**Background**

Owners of small milling machines use a 100 mm rotary table to index gear blanks, splines and shafts. The free end of a long piece bends away from the cutter unless something carries it. We need a small adjustable tailstock with a fixed (non-rotating) point for that end. Buyers are small workshops and serious home machinists. It is a middle-priced tool, so cost matters, but it must feel solid.

**Goals**

- Set the point at any centre height from 75 to 90 mm, with an ordinary spanner.
- Move the point at least 15 mm along its axis. It must not fall out at the end of its travel.
- Give at least 100 N of thrust for 20 N of finger effort, without a tool.
- Hold 500 N of end thrust together with a 300 N cutting load, down or to either side, at the point.
- Lock the point by hand with no more than 50 N.
- Keep sideways play at the unlocked point under 0.1 mm.
- Weigh no more than 2 kg.

**Constraints**

- It fits one 10 mm T-slot to DIN 650, with M8 cap screws and T-nuts. Two slot tenons, 10 x 8 x 20 mm, each on an M4 x 10 screw, line it up.
- The foot takes no more than 140 mm of table length.
- The point fits 60 degree centre holes to DIN 332 form A, with pilots of 1 to 5 mm.
- Work turns on the greased point below 30 rpm. Chips, oil and coolant are always present.
- Volume is 2,000 a year.
- We are a small tool works with lathes, mills, grinders and an assembly bench. Regular suppliers offer castings, forgings, bar, sheet metal work, mouldings, heat treatment, plating, painting and standard hardware.

---

**What the loads ask for**

1. **The worst case is the point fully out.** I choose a 20 mm stroke, which puts the point 88 mm ahead of the middle of the tool. There, 300 N downward makes 300 x 88 = 26.4 N m on whatever holds the height. The 500 N of thrust pushes straight back. Below, "near" is the operator's side and "far" the other.

**Holding any height between 75 and 90**

2. **A head slides on an upright.** Packing plates are cheaper but give only steps. The base has a foot and one upright. The head has a plate that hangs down the far side of the upright, and the joint lies in the vertical plane through the spindle's axis. The range is 74 to 95 mm: the head lands on the upright at 74, and the studs meet the tops of their slots at 95.

3. **Two M10 studs, 51 mm apart, clamp it.** One central stud at 9 kN gives 0.15 x 9,000 = 1,350 N of friction, which would have to act at a 20 mm radius to hold 26.4 N m. Most of the pressure from one 20 mm washer lies well inside that radius. With two studs, the front one sees 26,400 / 51 + 150 = 668 N against 1,350 N, a factor of 2. The thrust acts 49 mm above the studs and turns the head the other way, so it relieves this case. With a side load instead, it puts about 540 N on each stud (500 x 49 / 51 = 480 N up or down, 250 N back). A side load towards the far side also tips the plate about its lower edge, with 300 x 59.5 = 17.9 N m; the nuts hold it with 2 x 9,000 x 10.5 = 189 N m. Each nut needs about 18 N m (18 / (0.2 x 0.010) = 9 kN).

4. **Each washer sits in a milled step.** The slots are 11 mm wide, with a step 20.5 mm wide and 1.5 mm deep at the near mouth. This gives the washer a flat seat on a cast face. The step runs out through the upright's top, because a closed end would leave a lip of only 0.1 mm beside the scoop. The washer is 20 mm across, and 3 mm thick so that the nut's pull spreads to its rim. It bears on about 106 mm², so 9,000 / 106 = 85 N/mm²; point 12 takes the worst case.

5. **Two 6 mm pins keep the head level while the nuts are loose.** They are 85 mm long, so almost 30 mm stays in the upright at full height, and they end 6 mm above the sole at the lowest. The front guide hole is 6.03 mm. Against a 6.01 mm pin that allows 0.02 in 29 mm, or about 0.017 mm in 25. The rear hole is 6.07 mm to take up spacing error. Both open through the sole, so they can be cleaned right through with the base off the table.

**Pushing the point without turning it**

6. **A screw feeds the spindle.** A plain push spindle held only by its lock is simpler, but 1,500 N on the lock gives 2 x 0.15 x 1,500 = 450 N of friction, short of 500. A spindle that turns as it feeds would scrape the centre hole. So a knurled wheel turns in a gap in the head, and a dog-point screw in a keyway stops the spindle turning. The keyway's closed ends limit the stroke to 20 mm and keep the spindle captive.

7. **The thread is M14 x 1.5.** It locks itself, and at least 7.8 mm of it stays in the wheel at both ends of the stroke. The wheel must pass over the 12 mm tail at assembly. The fine thread's 12.4 mm core allows that; the core of coarse M14 does not.

8. **The wheel is 36 mm across and rubs only near the axis.** Raised 19 mm lands take the thrust. With friction of 0.15, thread and face together act like a 2.7 mm arm: 20 x 18 / 2.7 = 133 N of thrust. The head is necked at the wheel so the thumb can reach it. A scoop in the upright clears the wheel at the lowest setting, where it hangs 1 mm below the upright's top.

**Keeping the point from wandering**

9. **The spindle has two bearings, far apart.** The front journal is 16 mm with 0.03 mm play. Fully out, only about 25 mm of it remains in the bore. Alone, that bearing would let the point move about 0.12 mm. A second bearing on the tail, in a bronze bush at the rear, cuts this to about 0.055 mm.

10. **One 16 mm bore runs through both blocks.** It is reamed in one pass, so the bearings line up. The bush, 12 x 16 x 12 mm, brings the rear end down to the tail's size.

11. **A side screw locks the spindle.** A ball handle with 30.5 mm of reach turns an M6 screw: 40 N gives 1.22 N m, and 1.22 N m over a 0.8 mm friction arm gives about 1,500 N. The tip presses on a shallow flat, so a burr cannot jam the bore.

**Iron, aluminium, steel and 2,000 a year**

12. **The head is grey iron and the base heat-treated AlSi7Mg, both sand cast.** Cut from solid, about half of the head's block and two thirds of the base's would become chips. The spindle slides directly in the head, among chips, and iron serves there as front bearing and nut without inserts. With both in iron the tool would weigh about 2.4 kg, 0.4 kg too much. The aluminium base saves 1.03 x (1 - 2.7 / 7.2) = 0.64 kg, leaving about 1.7 kg. It yields at about 180 N/mm², and oily threads can raise each nut's pull to 18 / (0.12 x 0.010) = 15 kN. Small 18 mm washers, bearing on 70 mm², would then press with 214 N/mm²; the 20 mm ones press with 15,000 / 106 = 142 N/mm². The M8 screws are set to 18 N m as well, which with oily threads gives 18 / (0.12 x 0.008) = 18.8 kN. A bare head would put that on 76 mm², or 247 N/mm², so each gets a 15 mm washer in a 15.5 mm spot face: 18,800 / 120 = 157 N/mm². Dry, the two screws still pull 11 kN each, which gives over 3 kN of friction against the 500 N thrust. The casting costs more than an iron one, and wear in its guide holes has to be tested. The shapes are solid and uncored, with draft and rounded roots. Machined faces are masked from the paint.

13. **The base is milled from its sole and far edge.** The edge is cut with the key groove, and the clamp face is cut from that edge, so the head lies parallel to the T-slot. The groove stops short of the M8 holes, leaving 10 mm of solid aluminium under each screw head.

14. **The spindle is 42CrMo4.** It is turned, threaded and milled. The point is induction hardened against wear, then point and journals are ground. The thread stays soft.

15. **The small parts are turned from bar and nickel plated.** The wheel is free-cutting steel; lock screw and handle are tempered 42CrMo4.

16. **Bought parts:** two ISO 2338 pins (85 mm is beyond the standard's usual lengths for 6 mm, so they are ordered to length), two M10 x 50 set screws as studs, two 20 mm washers for them (ISO 7089 has this size only 2 mm thick, so the 3 mm ones are made to order), two M10 nuts, one M6 x 12 dog-point screw and the bush. Two ISO 7092 M8 washers for the table screws come in the box, with a note of the 18 N m.

**Putting it together**

1. Wash everything but the sintered bush, which would lose its oil. Press the bush in flush with the rear face.
2. Press the pins in from below against a stop, degreased and wetted with retaining compound. Let it cure, then oil.
3. Hold the wheel in its gap and draw the spindle in, tail first from the front, by turning the wheel.
4. Fit the dog screw with threadlocker, just clear of the keyway floor.
5. Fit the lock screw, then screw the handle into its head with threadlocker.
6. Lower the head so the pins enter the upright.
7. Drive the studs through the slots into the plate with threadlocker; add washers and nuts.
8. Check height, stroke and locking on a surface plate.

**Against the brief**

| Target | Verdict |
|---|---|
| Height 75 to 90 mm, by spanner | Met: 74 to 95, with a 16 mm ring spanner; an open jaw can meet the foot at the lowest settings |
| Stroke 15 mm, captive | Met: 20 mm, keyway ends stop it |
| 100 N from 20 N | Met by calculation: 133 N at friction 0.15 |
| 500 N thrust with 300 N cutting load | Met by calculation: clamp factor 2 at full reach; slip to be tested |
| Lock at 50 N or less | Met by calculation: 40 N; holding under vibration to be tested |
| Play under 0.1 mm | Met at nominal sizes: about 0.055 mm; tolerances may add no more than 0.02 mm of play in each bearing |
| Mass 2 kg | Met: about 1.7 kg |
| T-slot, screws and tenons | Met: 10 mm groove, 8.5 mm holes in line |
| Foot 140 mm | Met: 124 mm |
| Centre holes | Met: 60 degree cone from 0.7 to 16 mm |
| Wear at 30 rpm, greased | To be tested |
| Chips, oil and coolant | Open: nothing is sealed; jamming and rust on the bare steel to be tested, with wipers or plating to be added if they occur |
| Middle price, 2,000 a year | Not costed: bought parts and castings to be quoted, and shop hours worked out for the volume, before release |

**Trade-offs I keep**

- The pin holes leave only 2 mm of iron beside the bore and 2.5 mm outside. The press must therefore be light, and an m6 pin in an H7 hole can even come out loose, so the compound does part of the holding.
- Height is set by lifting the head by hand, so the user needs an indicator and should check again after tightening.
- Nothing is sealed. With the point retracted, the tail and 6 mm of keyway stand out behind and need wiping.

design.py (build123d, millimetres) builds the pieces and their assembly, and ends with product, the parts list, where each made piece names the folder of its shop programs. Its other words: bodies: what moves as one, the first standing still; joins: how the copies of a body hold; joints: a tree, each at 0 in the pose drawn; after: joints that move first; holds_by: the pair that keeps a setting, or hand, or load; stops: copies that meet at the end of a range; couples: gears, screws, belts and cables; order: each copy with the way it comes from, and how far; show: about six seconds of the product at work; stands: false if it is held, hung or bolted down; mounted: what a wall, door or bench holds; comes_out: pulls right out; carries: the load of its use; yearly: how many are made in a year; spec: the ratings, loads, sizes and flows of such a product.

FILE: design.py
"""Height-adjustable tailstock for a 100 mm rotary table: centre height 74 to 95, stroke 20."""
from math import pi, radians, tan

from build123d import *


# Setting. The spindle lies along X over the clamp face, y = 0.
CENTRE_HEIGHT = 95
FEED_BACK, FEED_OUT = 12, 8
DRAFT = 1
JOURNAL_PLAY = 0.03

# Base
FOOT_L, FOOT_W, FOOT_H, FOOT_CORNER, FOOT_EDGE, FOOT_DRAFT = 124, 69, 11.5, 11, 1.5, 2.5
UPRIGHT_L, UPRIGHT_T, UPRIGHT_TOP, UPRIGHT_CORNER, UPRIGHT_EDGE, ROOT_R = 84, 19.5, 57, 4, 1, 4
LEDGE_W, LEDGE_Z = 2, 13  # cast metal left under the milled clamp face
DATUM_Y = 34  # far edge of the foot, milled with the key groove; the clamp face is cut from it
SCOOP_R, SCOOP_DEPTH, SCOOP_BLEND = 35, 8.5, 8
SLOT_W, STEP_W, STEP_DEPTH = 11, 20.5, 1.5
MOUNT_X, MOUNT_D, SPOT_D, SPOT_DEPTH = 51, 8.5, 15.5, 1.5  # for ISO 4762 M8 screws on ISO 7092 washers, in a 10 mm T-slot
NOTCH_W, NOTCH_DEPTH = 14, 2  # for a lever that lifts the keys out of the table
NOTCH_L = 4  # it stops short of the screw, which clamps solid metal

# Key groove: it takes the machine's two flat slot tenons 10 x 8 x 20 for a DIN 650 T-slot, each on an M4 x 10 screw
GROOVE_W, GROOVE_L, GROOVE_DEPTH = 10, 87, 2.5
TENON_X, TENON_THREAD, TENON_PITCH, TENON_THREAD_L = 28, 4, 0.7, 7.2

# Head, about the middle of the wheel gap on the spindle's axis
HEAD_L, HEAD_W, HEAD_H, HEAD_CORNER, HEAD_EDGE = 86, 37, 34, 2, 1.5
PLATE_DROP = 59.5
WAIST_X, WAIST_DEPTH, WAIST_R = 17, 7, 12  # on the far side it runs down the plate
BOSS_D, BOSS_L, BOSS_DRAFT, BOSS_R = 26, 8, 3, 2
END_PLAY, GAP_DROP = 0.15, 19.5  # of the wheel in its gap, and the floor of the gap
BORE_D = 16  # reamed through both blocks in one pass
TAIL_D, BUSH_L, BUSH_GRIP = 12, 12, 0.02  # the tail runs in an ISO 2795 bush, pressed in flush with the rear face

# Guide pins, ISO 2338 m6: pressed into degreased H7 holes in the head with anaerobic retaining compound, sliding in reamed holes in the base
PIN_D, PIN_X, PIN_Y, PIN_PROUD = 6, 37, -13, 0.2
PIN_L, PIN_GRIP = 85, 0.01  # length, and the oversize of m6
GUIDE_HOLES = 6.07, 6.03  # the rear hole takes up error in the spacing, the front one keeps the head level
DRAIN_D, DRAIN_TOP = 6.5, 17  # the guide holes open through the sole

# Clamp: ISO 4026 set screws as studs, set in the plate with threadlocker, and ISO 4032 nuts
STUD_D, STUD_PITCH, STUD_L, STUD_SOCKET, STUD_X, STUD_DROP = 10, 1.5, 50, 5, 25.5, 49
STUD_IN = 18  # depth in the plate
NUT_AF, NUT_H = 16, 8.4
WASHER_BORE, WASHER_D, WASHER_T = 10.5, 20, 3  # thick, to spread the nut's pull; half sunk in the step

# Spindle, placed as in the head
POINT_X, POINT_ANGLE, POINT_FLAT = 80, 60, 0.7  # for centre holes to DIN 332 A
FEED_D, FEED_PITCH = 14, 1.5  # M14 x 1.5
SHOULDER_X, RELIEF_W, RELIEF_D, THREAD_END, TAIL_END = 18, 3.15, 11.8, -12, -48
CENTRE_DEPTH = 3  # centre hole in the tail
FLAT_DEPTH, FLAT_RUNOUT = 0.6, 2.5  # keeps the lock screw's burr off the bore, runs out at the shoulder and stays inside the boss
KEY_X, KEYWAY_W, KEYWAY_DEPTH = -27, 4.1, 2.5
KEY_D, KEY_PITCH, KEY_L, KEY_SOCKET, DOG_D, DOG_L, DOG_CLEAR = 6, 1, 12, 3, 4, 3, 0.2  # ISO 4028, set with threadlocker

# Thumbwheel
WHEEL_D, WHEEL_W, WHEEL_CHAMFER = 36, 10, 1
LAND_D, LAND_H = 19, 0.5  # a raised land on each face takes the thrust near the axis
KNURL_TEETH, KNURL_ROWS, KNURL_DEPTH, KNURL_ROOT, KNURL_FLANK = 72, 5, 0.3, 0.05, 50  # diamond knurl of 1.6 pitch, rolled shallow

# Lock screw and handle; the screw aims at the spindle's axis
LOCK_X, LOCK_D, LOCK_PITCH, LOCK_L = 28.5, 6, 1, 22
LOCK_HEAD_D, LOCK_HEAD_L = 14, 11
TIP_D, TIP_L, NECK_D, NECK_W = 3.5, 1.5, 4.6, 2
HANDLE_D, BALL_D, BALL_REACH, BALL_BLEND = 8, 12.5, 30.5, 2
SEAT_D, HANDLE_SEAT, HANDLE_THREAD_L = 8.5, 5.5, 9  # spot face, its place from the axis, thread length
CHAMFER, BOUGHT_CHAMFER, SOCKET_DEPTH, DRILL_POINT = 0.5, 0.6, 0.6, 118  # the socket depth in screw diameters

HEIGHT_TRAVEL = CENTRE_HEIGHT - HEAD_H / 2 - UPRIGHT_TOP
STUD_Z = CENTRE_HEIGHT - STUD_DROP
STEP_Y, STEP_Z = STEP_DEPTH - UPRIGHT_T, STUD_Z - HEIGHT_TRAVEL / 2
SLOT_Z = STEP_Z - (SLOT_W - STUD_D) / 2
NUT_Y = STEP_Y - WASHER_T
GAP_W, RIM_W = WHEEL_W + END_PLAY, WHEEL_W - 2 * LAND_H
NOSE_X = HEAD_L / 2 + BOSS_L
STROKE = FEED_BACK + FEED_OUT
STROKE_MID = (FEED_BACK - FEED_OUT) / 2
KEYWAY_L, KEYWAY_FLOOR = STROKE + DOG_D, TAIL_D / 2 - KEYWAY_DEPTH
FLAT_L, FLAT_FLOOR = STROKE + 2 * FLAT_RUNOUT, BORE_D / 2 - FLAT_DEPTH
JOURNAL_R, TAIL_R = (BORE_D - JOURNAL_PLAY) / 2, (TAIL_D - JOURNAL_PLAY) / 2
POINT_SLOPE = tan(radians(POINT_ANGLE / 2))
CONE_X = POINT_X - (JOURNAL_R - POINT_FLAT / 2) / POINT_SLOPE
BALL_Z = BALL_REACH - HANDLE_SEAT
SIDES = (-1, 1)
ON_FACE = (Align.CENTER, Align.CENTER, Align.MIN)
UNDER_FACE = (Align.CENTER, Align.CENTER, Align.MAX)


def base_casting():
    """The cast outside of foot and upright. It leans in the mould by the draft, so that the nut face stands square."""
    spread = (UPRIGHT_TOP - FOOT_H) * tan(radians(DRAFT))
    with BuildPart() as casting:
        with BuildSketch():
            RectangleRounded(FOOT_L, FOOT_W, FOOT_CORNER)
        extrude(amount=FOOT_H, taper=FOOT_DRAFT)
        fillet(casting.edges().group_by(Axis.Z)[-1], FOOT_EDGE)
        for z, grow in ((FOOT_H, spread), (UPRIGHT_TOP, 0)):
            with BuildSketch(Plane.XY.offset(z)) as plan:
                with Locations((0, -UPRIGHT_T)):
                    Rectangle(UPRIGHT_L + 2 * grow, UPRIGHT_T + LEDGE_W + 2 * grow, align=(Align.CENTER, Align.MIN))
                fillet(plan.vertices().group_by(Axis.Y)[0], UPRIGHT_CORNER)
                fillet(plan.vertices().group_by(Axis.Y)[-1], LEDGE_W)
        loft(ruled=True)
        foot_top = casting.faces().filter_by(Plane.XY).sort_by(Axis.Z)[1]
        fillet(foot_top.inner_wires()[0].edges(), ROOT_R)
        with BuildSketch(Plane.XZ):
            with Locations((0, UPRIGHT_TOP - SCOOP_DEPTH + SCOOP_R)):
                Circle(SCOOP_R)
        extrude(amount=FOOT_W, both=True, mode=Mode.SUBTRACT)
        rim = casting.edges().filter_by(Axis.Y).group_by(Axis.Z)[-1]
        fillet(rim.sort_by(Axis.X)[1:3], SCOOP_BLEND)
        top = casting.faces().filter_by_position(Axis.Z, UPRIGHT_TOP - SCOOP_DEPTH - 1, UPRIGHT_TOP + 1)
        fillet(top.edges() & (casting.faces() - top).edges(), UPRIGHT_EDGE)
    return casting.part


def make_base():
    with BuildPart() as base:
        add(base_casting())
        # Clamp face and datum edge
        with BuildSketch(Plane.YZ):
            with Locations((0, LEDGE_Z), (DATUM_Y, 0)):
                Rectangle(FOOT_W, UPRIGHT_TOP, align=Align.MIN)
        extrude(amount=FOOT_L, both=True, mode=Mode.SUBTRACT)
        # Key groove with its screw holes, and the notches
        with BuildSketch():
            SlotOverall(GROOVE_L, GROOVE_W)
        extrude(amount=GROOVE_DEPTH, mode=Mode.SUBTRACT)
        with Locations([(side * TENON_X, 0, GROOVE_DEPTH) for side in SIDES]):
            Cylinder(TENON_THREAD / 2, TENON_THREAD_L, align=ON_FACE, mode=Mode.SUBTRACT)
        with BuildSketch():
            with GridLocations(FOOT_L, 0, 2, 1):
                SlotOverall(NOTCH_W, 2 * NOTCH_L, rotation=90)
        extrude(amount=NOTCH_DEPTH, mode=Mode.SUBTRACT)
        # Stepped slots, whose upper ends stop the studs; the steps run out through the top
        for width, depth, z, length in ((SLOT_W, UPRIGHT_T + LEDGE_W, SLOT_Z, HEIGHT_TRAVEL),
                                        (STEP_W, STEP_DEPTH, STEP_Z + STEP_W / 2, HEIGHT_TRAVEL + STEP_W)):
            with BuildSketch(Plane.XZ.offset(UPRIGHT_T - depth)):
                with Locations([(side * STUD_X, z) for side in SIDES]):
                    SlotCenterToCenter(length, width, rotation=90)
            extrude(amount=FOOT_W, mode=Mode.SUBTRACT)
        for side, d in zip(SIDES, GUIDE_HOLES):
            with Locations((side * PIN_X, PIN_Y)):
                Hole(d / 2)
                Cylinder(DRAIN_D / 2, DRAIN_TOP, align=ON_FACE, mode=Mode.SUBTRACT)
        with Locations([(side * MOUNT_X, 0, FOOT_H + ROOT_R) for side in SIDES]):
            CounterBoreHole(MOUNT_D / 2, SPOT_D / 2, ROOT_R + SPOT_DEPTH)
    return base.part


def waist(level):
    """Three corners of the neck that gives the thumb room at the wheel, in a side at that level."""
    side = 1 if level > 0 else -1
    return [(side * WAIST_X, level), (0, level - side * WAIST_DEPTH), (-side * WAIST_X, level)]


def head_casting():
    """The cast outside of blocks, plate and boss, parted in the plane of the clamp face."""
    end, flank, top = HEAD_L / 2, HEAD_W / 2, HEAD_H / 2
    with BuildPart() as casting:
        with BuildSketch(Plane.XZ) as side:
            Polygon((end, top), *waist(top), (-end, top), (-end, -PLATE_DROP), (end, -PLATE_DROP), align=None)
            fillet(side.vertices().filter_by(lambda v: abs(v.X) > WAIST_X + 1), HEAD_CORNER)
            fillet(side.vertices().filter_by(lambda v: abs(v.X) < WAIST_X + 1), WAIST_R)
        extrude(amount=flank, both=True, taper=DRAFT)
        with BuildSketch() as plan:
            Polygon((HEAD_L, flank), *waist(flank), (-HEAD_L, flank),
                    (-HEAD_L, -flank), *waist(-flank), (HEAD_L, -flank), align=None)
            fillet(plan.vertices(), WAIST_R)
        extrude(amount=HEAD_L, both=True, mode=Mode.INTERSECT)
        flanks = casting.faces().filter_by(lambda face: abs(face.normal_at().Y) > 0.5)
        rim = casting.faces() - flanks
        fillet(flanks.edges() & rim.edges(), HEAD_EDGE)
        with BuildSketch(Plane.YZ.offset(end - 1)):
            Circle(BOSS_D / 2)
        extrude(amount=BOSS_L + 1, taper=BOSS_DRAFT)
        fillet(casting.edges(Select.NEW) + casting.edges().group_by(Axis.X)[-1], BOSS_R)
    return casting.part


def make_head():
    with BuildPart() as head:
        add(head_casting())
        # Clamp face and underside of the blocks, then the wheel gap
        with Locations((0, 0, -HEAD_H / 2)):
            Box(2 * HEAD_L, HEAD_W, PLATE_DROP, align=(Align.CENTER, Align.MAX, Align.MAX), mode=Mode.SUBTRACT)
        with Locations((0, 0, -GAP_DROP)):
            Box(GAP_W, HEAD_W, 2 * GAP_DROP, align=ON_FACE, mode=Mode.SUBTRACT)
        with Locations(Plane.YZ.offset(NOSE_X)):
            Hole(BORE_D / 2)
        with Locations([(side * PIN_X, PIN_Y, 0) for side in SIDES]):
            Hole(PIN_D / 2)
        with Locations([Plane.XZ * Pos(side * STUD_X, -STUD_DROP) for side in SIDES]):
            Hole(STUD_D / 2)
        with Locations(Plane.XZ * Pos(LOCK_X, 0, HEAD_W / 2)):
            Hole(LOCK_D / 2, HEAD_W / 2)
        with Locations(Plane.ZX * Pos(0, KEY_X, HEAD_W / 2)):
            Hole(KEY_D / 2, HEAD_W / 2)
    return head.part


def make_spindle():
    crest, relief = FEED_D / 2, RELIEF_D / 2
    with BuildPart() as spindle:
        with BuildSketch():
            Polygon((TAIL_END + CENTRE_DEPTH, 0), (POINT_X, 0), (POINT_X, POINT_FLAT / 2), (CONE_X, JOURNAL_R),
                    (SHOULDER_X + CHAMFER, JOURNAL_R), (SHOULDER_X, JOURNAL_R - CHAMFER),
                    (SHOULDER_X, relief), (SHOULDER_X - RELIEF_W, relief), (SHOULDER_X - RELIEF_W, crest),
                    (THREAD_END + crest - TAIL_R, crest), (THREAD_END, TAIL_R),
                    (TAIL_END + CHAMFER, TAIL_R), (TAIL_END, TAIL_R - CHAMFER),
                    (TAIL_END, CENTRE_DEPTH * POINT_SLOPE), align=None)
        revolve(axis=Axis.X)
        # Keyway, whose ends stop the stroke
        with BuildSketch(Plane.XZ.offset(-KEYWAY_FLOOR)):
            with Locations((KEY_X + STROKE_MID, 0)):
                SlotOverall(KEYWAY_L, KEYWAY_W)
        extrude(amount=-KEYWAY_DEPTH, mode=Mode.SUBTRACT)
        # Flat for the lock screw
        with BuildSketch(Plane.XZ.offset(FLAT_FLOOR)):
            with Locations((LOCK_X + STROKE_MID, 0)):
                Rectangle(FLAT_L, BORE_D)
        extrude(amount=FLAT_DEPTH, mode=Mode.SUBTRACT)
    return spindle.part


def make_thumbwheel():
    root, pitch = WHEEL_D / 2 - KNURL_DEPTH, (RIM_W - 2 * WHEEL_CHAMFER) / (KNURL_ROWS + 1)
    along, across = pitch - KNURL_ROOT, pi * root / KNURL_TEETH - KNURL_ROOT
    with BuildPart() as diamond:
        with BuildSketch():
            Polygon((along, 0), (0, across), (-along, 0), (0, -across))
        extrude(amount=KNURL_DEPTH + KNURL_ROOT, taper=KNURL_FLANK)
    with BuildPart() as wheel:
        Cylinder(root, RIM_W)
        chamfer(wheel.edges().filter_by(GeomType.CIRCLE), WHEEL_CHAMFER - KNURL_DEPTH)
        Cylinder(LAND_D / 2, WHEEL_W)
        Hole(FEED_D / 2)
        with Locations([Location((0, 0, (row - KNURL_ROWS // 2) * pitch), row * 180 / KNURL_TEETH) for row in range(KNURL_ROWS)]):
            with PolarLocations(root - KNURL_ROOT, KNURL_TEETH):
                add(diamond.part, rotation=(0, 90, 0))
    return wheel.part


def make_lock_screw():
    with BuildPart() as screw:
        with BuildSketch(Plane.XZ) as half:
            Polygon((0, -LOCK_L), (TIP_D / 2, -LOCK_L), (TIP_D / 2, TIP_L - LOCK_L),
                    (LOCK_D / 2, TIP_L - LOCK_L + (LOCK_D - TIP_D) / 2), (LOCK_D / 2, -NECK_W),
                    (NECK_D / 2, -NECK_W), (NECK_D / 2, 0), (LOCK_HEAD_D / 2, 0),
                    (LOCK_HEAD_D / 2, LOCK_HEAD_L), (0, LOCK_HEAD_L), align=None)
            chamfer(half.vertices().group_by(Axis.X)[-1], CHAMFER)
        revolve(axis=Axis.Z)
        with Locations(Plane.YZ * Pos(0, LOCK_HEAD_L / 2, LOCK_HEAD_D / 2)):
            CounterBoreHole(LOCK_D / 2, SEAT_D / 2, LOCK_HEAD_D / 2 - HANDLE_SEAT)
    return screw.part


def make_handle():
    with BuildPart() as handle:
        with Locations((0, 0, -NECK_W)):
            Cylinder(LOCK_D / 2, HANDLE_THREAD_L - NECK_W, align=UNDER_FACE)
        chamfer(handle.edges().sort_by(Axis.Z)[0], (LOCK_D - NECK_D) / 2)
        Cylinder(NECK_D / 2, NECK_W, align=UNDER_FACE)
        Cylinder(HANDLE_D / 2, BALL_Z, align=ON_FACE)
        with Locations((0, 0, BALL_Z)):
            Sphere(BALL_D / 2)
        fillet(handle.edges().filter_by(Plane.XY).sort_by(Axis.Z)[-1], BALL_BLEND)
    return handle.part


def make_guide_pin():
    with BuildPart() as pin:
        Cylinder((PIN_D + PIN_GRIP) / 2, PIN_L, align=ON_FACE)
        chamfer(pin.edges().filter_by(GeomType.CIRCLE), BOUGHT_CHAMFER)
    return pin.part


def make_bush():
    with BuildPart() as bush:
        Cylinder((BORE_D + BUSH_GRIP) / 2, BUSH_L, align=ON_FACE)
        Hole(TAIL_D / 2)
        chamfer(bush.edges().filter_by(GeomType.CIRCLE), CHAMFER)
    return bush.part


def set_screw(d, length, socket):
    with BuildPart() as screw:
        Cylinder(d / 2, length, align=UNDER_FACE)
        chamfer(screw.edges().filter_by(GeomType.CIRCLE), BOUGHT_CHAMFER)
        with BuildSketch():
            RegularPolygon(socket / 2, 6, major_radius=False)
        extrude(amount=-SOCKET_DEPTH * d, mode=Mode.SUBTRACT)
    return screw.part


def make_stud():
    return set_screw(STUD_D, STUD_L, STUD_SOCKET)


def make_key_screw():
    with BuildPart() as screw:
        add(set_screw(KEY_D, KEY_L - DOG_L, KEY_SOCKET))
        with Locations((0, 0, -KEY_L)):
            Cylinder(DOG_D / 2, DOG_L, align=ON_FACE)
    return screw.part


def make_nut():
    with BuildPart() as nut:
        with BuildSketch():
            hexagon = RegularPolygon(NUT_AF / 2, 6, major_radius=False)
        extrude(amount=NUT_H)
        bevel = (hexagon.radius - NUT_AF / 2) * tan(radians(30))
        with BuildSketch(Plane.XZ):
            Polygon((STUD_D / 2, 0), (NUT_AF / 2, 0), (hexagon.radius, bevel), (hexagon.radius, NUT_H - bevel),
                    (NUT_AF / 2, NUT_H), (STUD_D / 2, NUT_H), align=None)
        revolve(axis=Axis.Z, mode=Mode.INTERSECT)
    return nut.part


def make_washer():
    with BuildPart() as washer:
        Cylinder(WASHER_D / 2, WASHER_T, align=ON_FACE)
        Hole(WASHER_BORE / 2)
    return washer.part


if __name__ == "__main__":
    pin, stud, washer, nut = make_guide_pin(), make_stud(), make_washer(), make_nut()
    centre = Location((0, 0, CENTRE_HEIGHT))
    lock = Location((LOCK_X, -FLAT_FLOOR - LOCK_L, CENTRE_HEIGHT), (90, 0, 180))
    assembly = Compound(children=[
        Location((0, 0, 0)) * make_base(),  # Base-1
        centre * make_head(),  # Head-1
        centre * Location((-HEAD_L / 2, 0, 0), (0, 90, 0)) * make_bush(),  # Bush-1
        centre * make_spindle(),  # Spindle-1
        centre * Rotation(0, 90, 0) * make_thumbwheel(),  # Thumbwheel-1
        lock * make_lock_screw(),  # Lock screw-1
        lock * Location((HANDLE_SEAT, 0, LOCK_HEAD_L / 2), (0, 90, 0)) * make_handle(),  # Handle-1
        centre * Location((KEY_X, KEYWAY_FLOOR + DOG_CLEAR + KEY_L, 0), (-90, 0, 0)) * make_key_screw(),  # Key screw-1
        *[centre * Location((side * PIN_X, PIN_Y, HEAD_H / 2 + PIN_PROUD - PIN_L)) * pin for side in SIDES],  # Guide pin
        *[Location((side * STUD_X, STUD_IN - STUD_L, STUD_Z), (90, 0, 0)) * stud for side in SIDES],  # Stud
        *[Location((side * STUD_X, STEP_Y, STUD_Z), (90, 0, 0)) * washer for side in SIDES],  # Washer
        Location((-STUD_X, NUT_Y, STUD_Z), (90, 0, 7)) * nut,  # Nut-1
        Location((STUD_X, NUT_Y, STUD_Z), (90, 0, 27)) * nut,  # Nut-2
    ])


def thread(male, d, pitch, start, end):
    return {"male": male, "d": d, "pitch": pitch, "from": start, "to": end}


IRON = {"material": "cast iron", "finish": "#333338 paint"}  # wrinkle paint, with the machined faces masked and oiled
ALLOY = {"material": "cast aluminium AlSi7Mg", "finish": IRON["finish"]}  # heat treated to T6
TOUGH = {"material": "alloy steel 42CrMo4", "finish": "nickel"}  # as sold, about 30 HRC
FEED_RATE = FEED_PITCH / 360  # mm a degree of the wheel
LOCK_FREE, NUT_FREE = 90, 180  # degrees that slacken them
LOCK_OFF = (HEAD_W / 2 - FLAT_FLOOR) / LOCK_PITCH * 360
NUT_OFF = (STUD_L - STUD_IN + NUT_Y + CHAMFER) / STUD_PITCH * 360
THRUST, SIDE_LOAD = 500, 300  # newtons on the point

product = {
    "name": "Adjustable tailstock for a rotary table",
    "yearly": 2000,
    "pieces": {
        "Base": {"folder": "base", **ALLOY, "threads": [
            thread(False, TENON_THREAD, TENON_PITCH, [side * TENON_X, 0, GROOVE_DEPTH], [side * TENON_X, 0, GROOVE_DEPTH + TENON_THREAD_L])
            for side in SIDES]},
        "Head": {"folder": "head", **IRON, "threads": [
            thread(False, LOCK_D, LOCK_PITCH, [LOCK_X, -HEAD_W / 2, 0], [LOCK_X, -BORE_D / 2, 0]),
            thread(False, KEY_D, KEY_PITCH, [KEY_X, HEAD_W / 2, 0], [KEY_X, BORE_D / 2, 0]),
            *[thread(False, STUD_D, STUD_PITCH, [side * STUD_X, 0, -STUD_DROP], [side * STUD_X, HEAD_W / 2, -STUD_DROP])
              for side in SIDES]]},
        "Spindle": {"folder": "spindle", "material": "alloy steel 42CrMo4", "finish": "polished steel", "threads": [
            thread(True, FEED_D, FEED_PITCH, [THREAD_END, 0, 0], [SHOULDER_X - RELIEF_W, 0, 0])]},
        "Thumbwheel": {"folder": "thumbwheel", "material": "free-cutting steel 11SMnPb30", "finish": "nickel", "threads": [
            thread(False, FEED_D, FEED_PITCH, [0, 0, -WHEEL_W / 2], [0, 0, WHEEL_W / 2])]},
        "Lock screw": {"folder": "lock_screw", **TOUGH, "threads": [
            thread(True, LOCK_D, LOCK_PITCH, [0, 0, -NECK_W], [0, 0, TIP_L - LOCK_L]),
            thread(False, LOCK_D, LOCK_PITCH, [HANDLE_SEAT, 0, LOCK_HEAD_L / 2], [-LOCK_HEAD_D / 2, 0, LOCK_HEAD_L / 2])]},
        "Handle": {"folder": "handle", **TOUGH, "threads": [
            thread(True, LOCK_D, LOCK_PITCH, [0, 0, -NECK_W], [0, 0, -HANDLE_THREAD_L])]},
        "Key screw": {"bought": f"dog point set screw ISO 4028 M{KEY_D}x{KEY_L}", "material": "steel", "finish": "blackened steel",
                      "threads": [thread(True, KEY_D, KEY_PITCH, [0, 0, 0], [0, 0, DOG_L - KEY_L])]},
        "Bush": {"bought": f"sintered bronze bush {TAIL_D} x {BORE_D} x {BUSH_L}", "material": "sintered bronze", "finish": "bronze"},
        "Guide pin": {"bought": f"ISO2338 {PIN_D}x{PIN_L}", "finish": "polished steel"},
        "Stud": {"bought": f"ISO4026 M{STUD_D}x{STUD_L}", "finish": "blackened steel"},
        "Washer": {"bought": f"thick washer {WASHER_BORE} x {WASHER_D} x {WASHER_T}, 300 HV", "material": "steel", "finish": "blackened steel"},
        "Nut": {"bought": f"ISO4032 M{STUD_D}", "finish": "blackened steel"},
    },
    "bodies": {
        "base": ["Base-1"],
        "head": ["Head-1", "Bush-1", "Guide pin-1", "Guide pin-2", "Stud-1", "Stud-2", "Washer-1", "Washer-2", "Key screw-1"],
        "spindle": ["Spindle-1"],
        "wheel": ["Thumbwheel-1"],
        "lock": ["Lock screw-1", "Handle-1"],
        "rear nut": ["Nut-1"],
        "front nut": ["Nut-2"],
    },
    # Threadlocker on the threads that must not turn; oil-proof retaining compound for press fits on the pins
    "joins": [*[[copy, "Head-1", "press"] for copy in ("Bush-1", "Guide pin-1", "Guide pin-2")],
              *[[copy, "Head-1", "glue"] for copy in ("Stud-1", "Stud-2", "Key screw-1", "Guide pin-1", "Guide pin-2")],
              ["Handle-1", "Lock screw-1", "glue"]],
    "joints": [
        {"name": "height", "type": "slide", "on": "base", "moves": "head", "at": [0, PIN_Y, UPRIGHT_TOP],
         "axis": [0, 0, 1], "range": [-HEIGHT_TRAVEL, 0], "after": {"rear nut": NUT_FREE, "front nut": NUT_FREE},
         "holds_by": ["Washer-2", "Base-1"]},  # both nuts, at 18 N m, draw the plate onto the upright
        *[{"name": name, "type": "screw", "on": "head", "moves": name, "at": [side * STUD_X, NUT_Y, STUD_Z],
           "axis": [0, -1, 0], "pitch": STUD_PITCH, "range": [0, NUT_OFF], "comes_out": True}
          for side, name in zip(SIDES, ("rear nut", "front nut"))],
        {"name": "lock", "type": "screw", "on": "head", "moves": "lock", "at": [LOCK_X, -HEAD_W / 2, CENTRE_HEIGHT],
         "axis": [0, -1, 0], "pitch": LOCK_PITCH, "range": [0, LOCK_OFF], "comes_out": True},
        {"name": "wheel", "type": "hinge", "on": "head", "moves": "wheel", "at": [0, 0, CENTRE_HEIGHT],
         "axis": [-1, 0, 0], "range": [-FEED_BACK / FEED_RATE, FEED_OUT / FEED_RATE], "after": {"lock": LOCK_FREE}},
        {"name": "feed", "type": "slide", "on": "head", "moves": "spindle", "at": [0, 0, CENTRE_HEIGHT],
         "axis": [1, 0, 0], "range": [-FEED_BACK, FEED_OUT], "after": {"lock": LOCK_FREE},
         "holds_by": ["Lock screw-1", "Spindle-1"]},
    ],
    "couples": [{"follows": "feed", "drive": "wheel", "ratio": FEED_RATE, "between": ["Spindle-1", "Thumbwheel-1"]}],
    "stops": [
        {"joint": "height", "at": 0, "between": ["Stud-2", "Base-1"]},  # both studs meet their slots' ends
        {"joint": "height", "at": -HEIGHT_TRAVEL, "between": ["Head-1", "Base-1"]},
        {"joint": "feed", "at": -FEED_BACK, "between": ["Spindle-1", "Key screw-1"]},
        {"joint": "feed", "at": FEED_OUT, "between": ["Spindle-1", "Key screw-1"]},
        {"joint": "lock", "at": 0, "between": ["Lock screw-1", "Spindle-1"]},
        {"joint": "rear nut", "at": 0, "between": ["Nut-1", "Washer-1"]},
        {"joint": "front nut", "at": 0, "between": ["Nut-2", "Washer-2"]},
    ],
    "order": [
        {"put": ["Base-1"]},
        {"group": "head", "steps": [
            {"put": ["Head-1"]},
            {"put": ["Bush-1"], "from": [-1, 0, 0], "travel": 15},
            {"put": ["Guide pin-1", "Guide pin-2"], "from": [0, 0, -1], "travel": 40},  # pressed in from below, against a stop on top
            {"put": ["Thumbwheel-1"], "from": [0, 0, 1], "travel": 40},
            {"put": ["Spindle-1"], "from": [1, 0, 0], "travel": 100},  # drawn in by turning the wheel
            {"put": ["Key screw-1"], "from": [0, 1, 0], "travel": 20},
            {"put": ["Lock screw-1"], "from": [0, -1, 0], "travel": 15},
            {"put": ["Handle-1"], "from": [-1, 0, 0], "travel": 15}]},
        {"put": ["@head"], "from": [0, 0, 1], "travel": 35},
        {"put": ["Stud-1", "Stud-2"], "from": [0, -1, 0], "travel": 45},
        {"put": ["Washer-1", "Washer-2"], "from": [0, -1, 0], "travel": 20},
        {"put": ["Nut-1", "Nut-2"], "from": [0, -1, 0], "travel": 20},
    ],
    "show": [
        {"move": {"lock": LOCK_FREE, "rear nut": NUT_FREE, "front nut": NUT_FREE}, "seconds": 0.7},
        {"move": {"wheel": -1440}, "seconds": 1.2},
        {"move": {"height": -20}, "seconds": 1.2},
        {"move": {"rear nut": 0, "front nut": 0}, "seconds": 0.6},
        {"move": {"wheel": 1440}, "seconds": 2},
        {"move": {"lock": 0}, "seconds": 0.5},
    ],
    "stands": False,
    "mounted": ["Base-1"],
    "carries": [{"on": ["Spindle-1"], "newtons": SIDE_LOAD}, {"on": ["Spindle-1"], "newtons": THRUST, "way": [-1, 0, 0]}],
    "spec": {
        "size": [142, 75, 113],
        "grams": 1720,
        "mates": [["Base-1", f"holes {2 * MOUNT_X}"], ["Base-1", f"table key {GROOVE_W}"],
                  ["Spindle-1", f"dead centre {POINT_ANGLE} degrees"]],
        "work": [{"drive": "wheel", "by": "finger", "out": "feed", "travel": STROKE, "newtons": 100}],
        "loads": [{"on": "Spindle-1", "newtons": THRUST, "way": [-1, 0, 0], "at": [POINT_X, 0, CENTRE_HEIGHT]},
                  {"on": "Spindle-1", "newtons": SIDE_LOAD, "way": [0, 1, 0], "at": [POINT_X, 0, CENTRE_HEIGHT]}],
    },
}
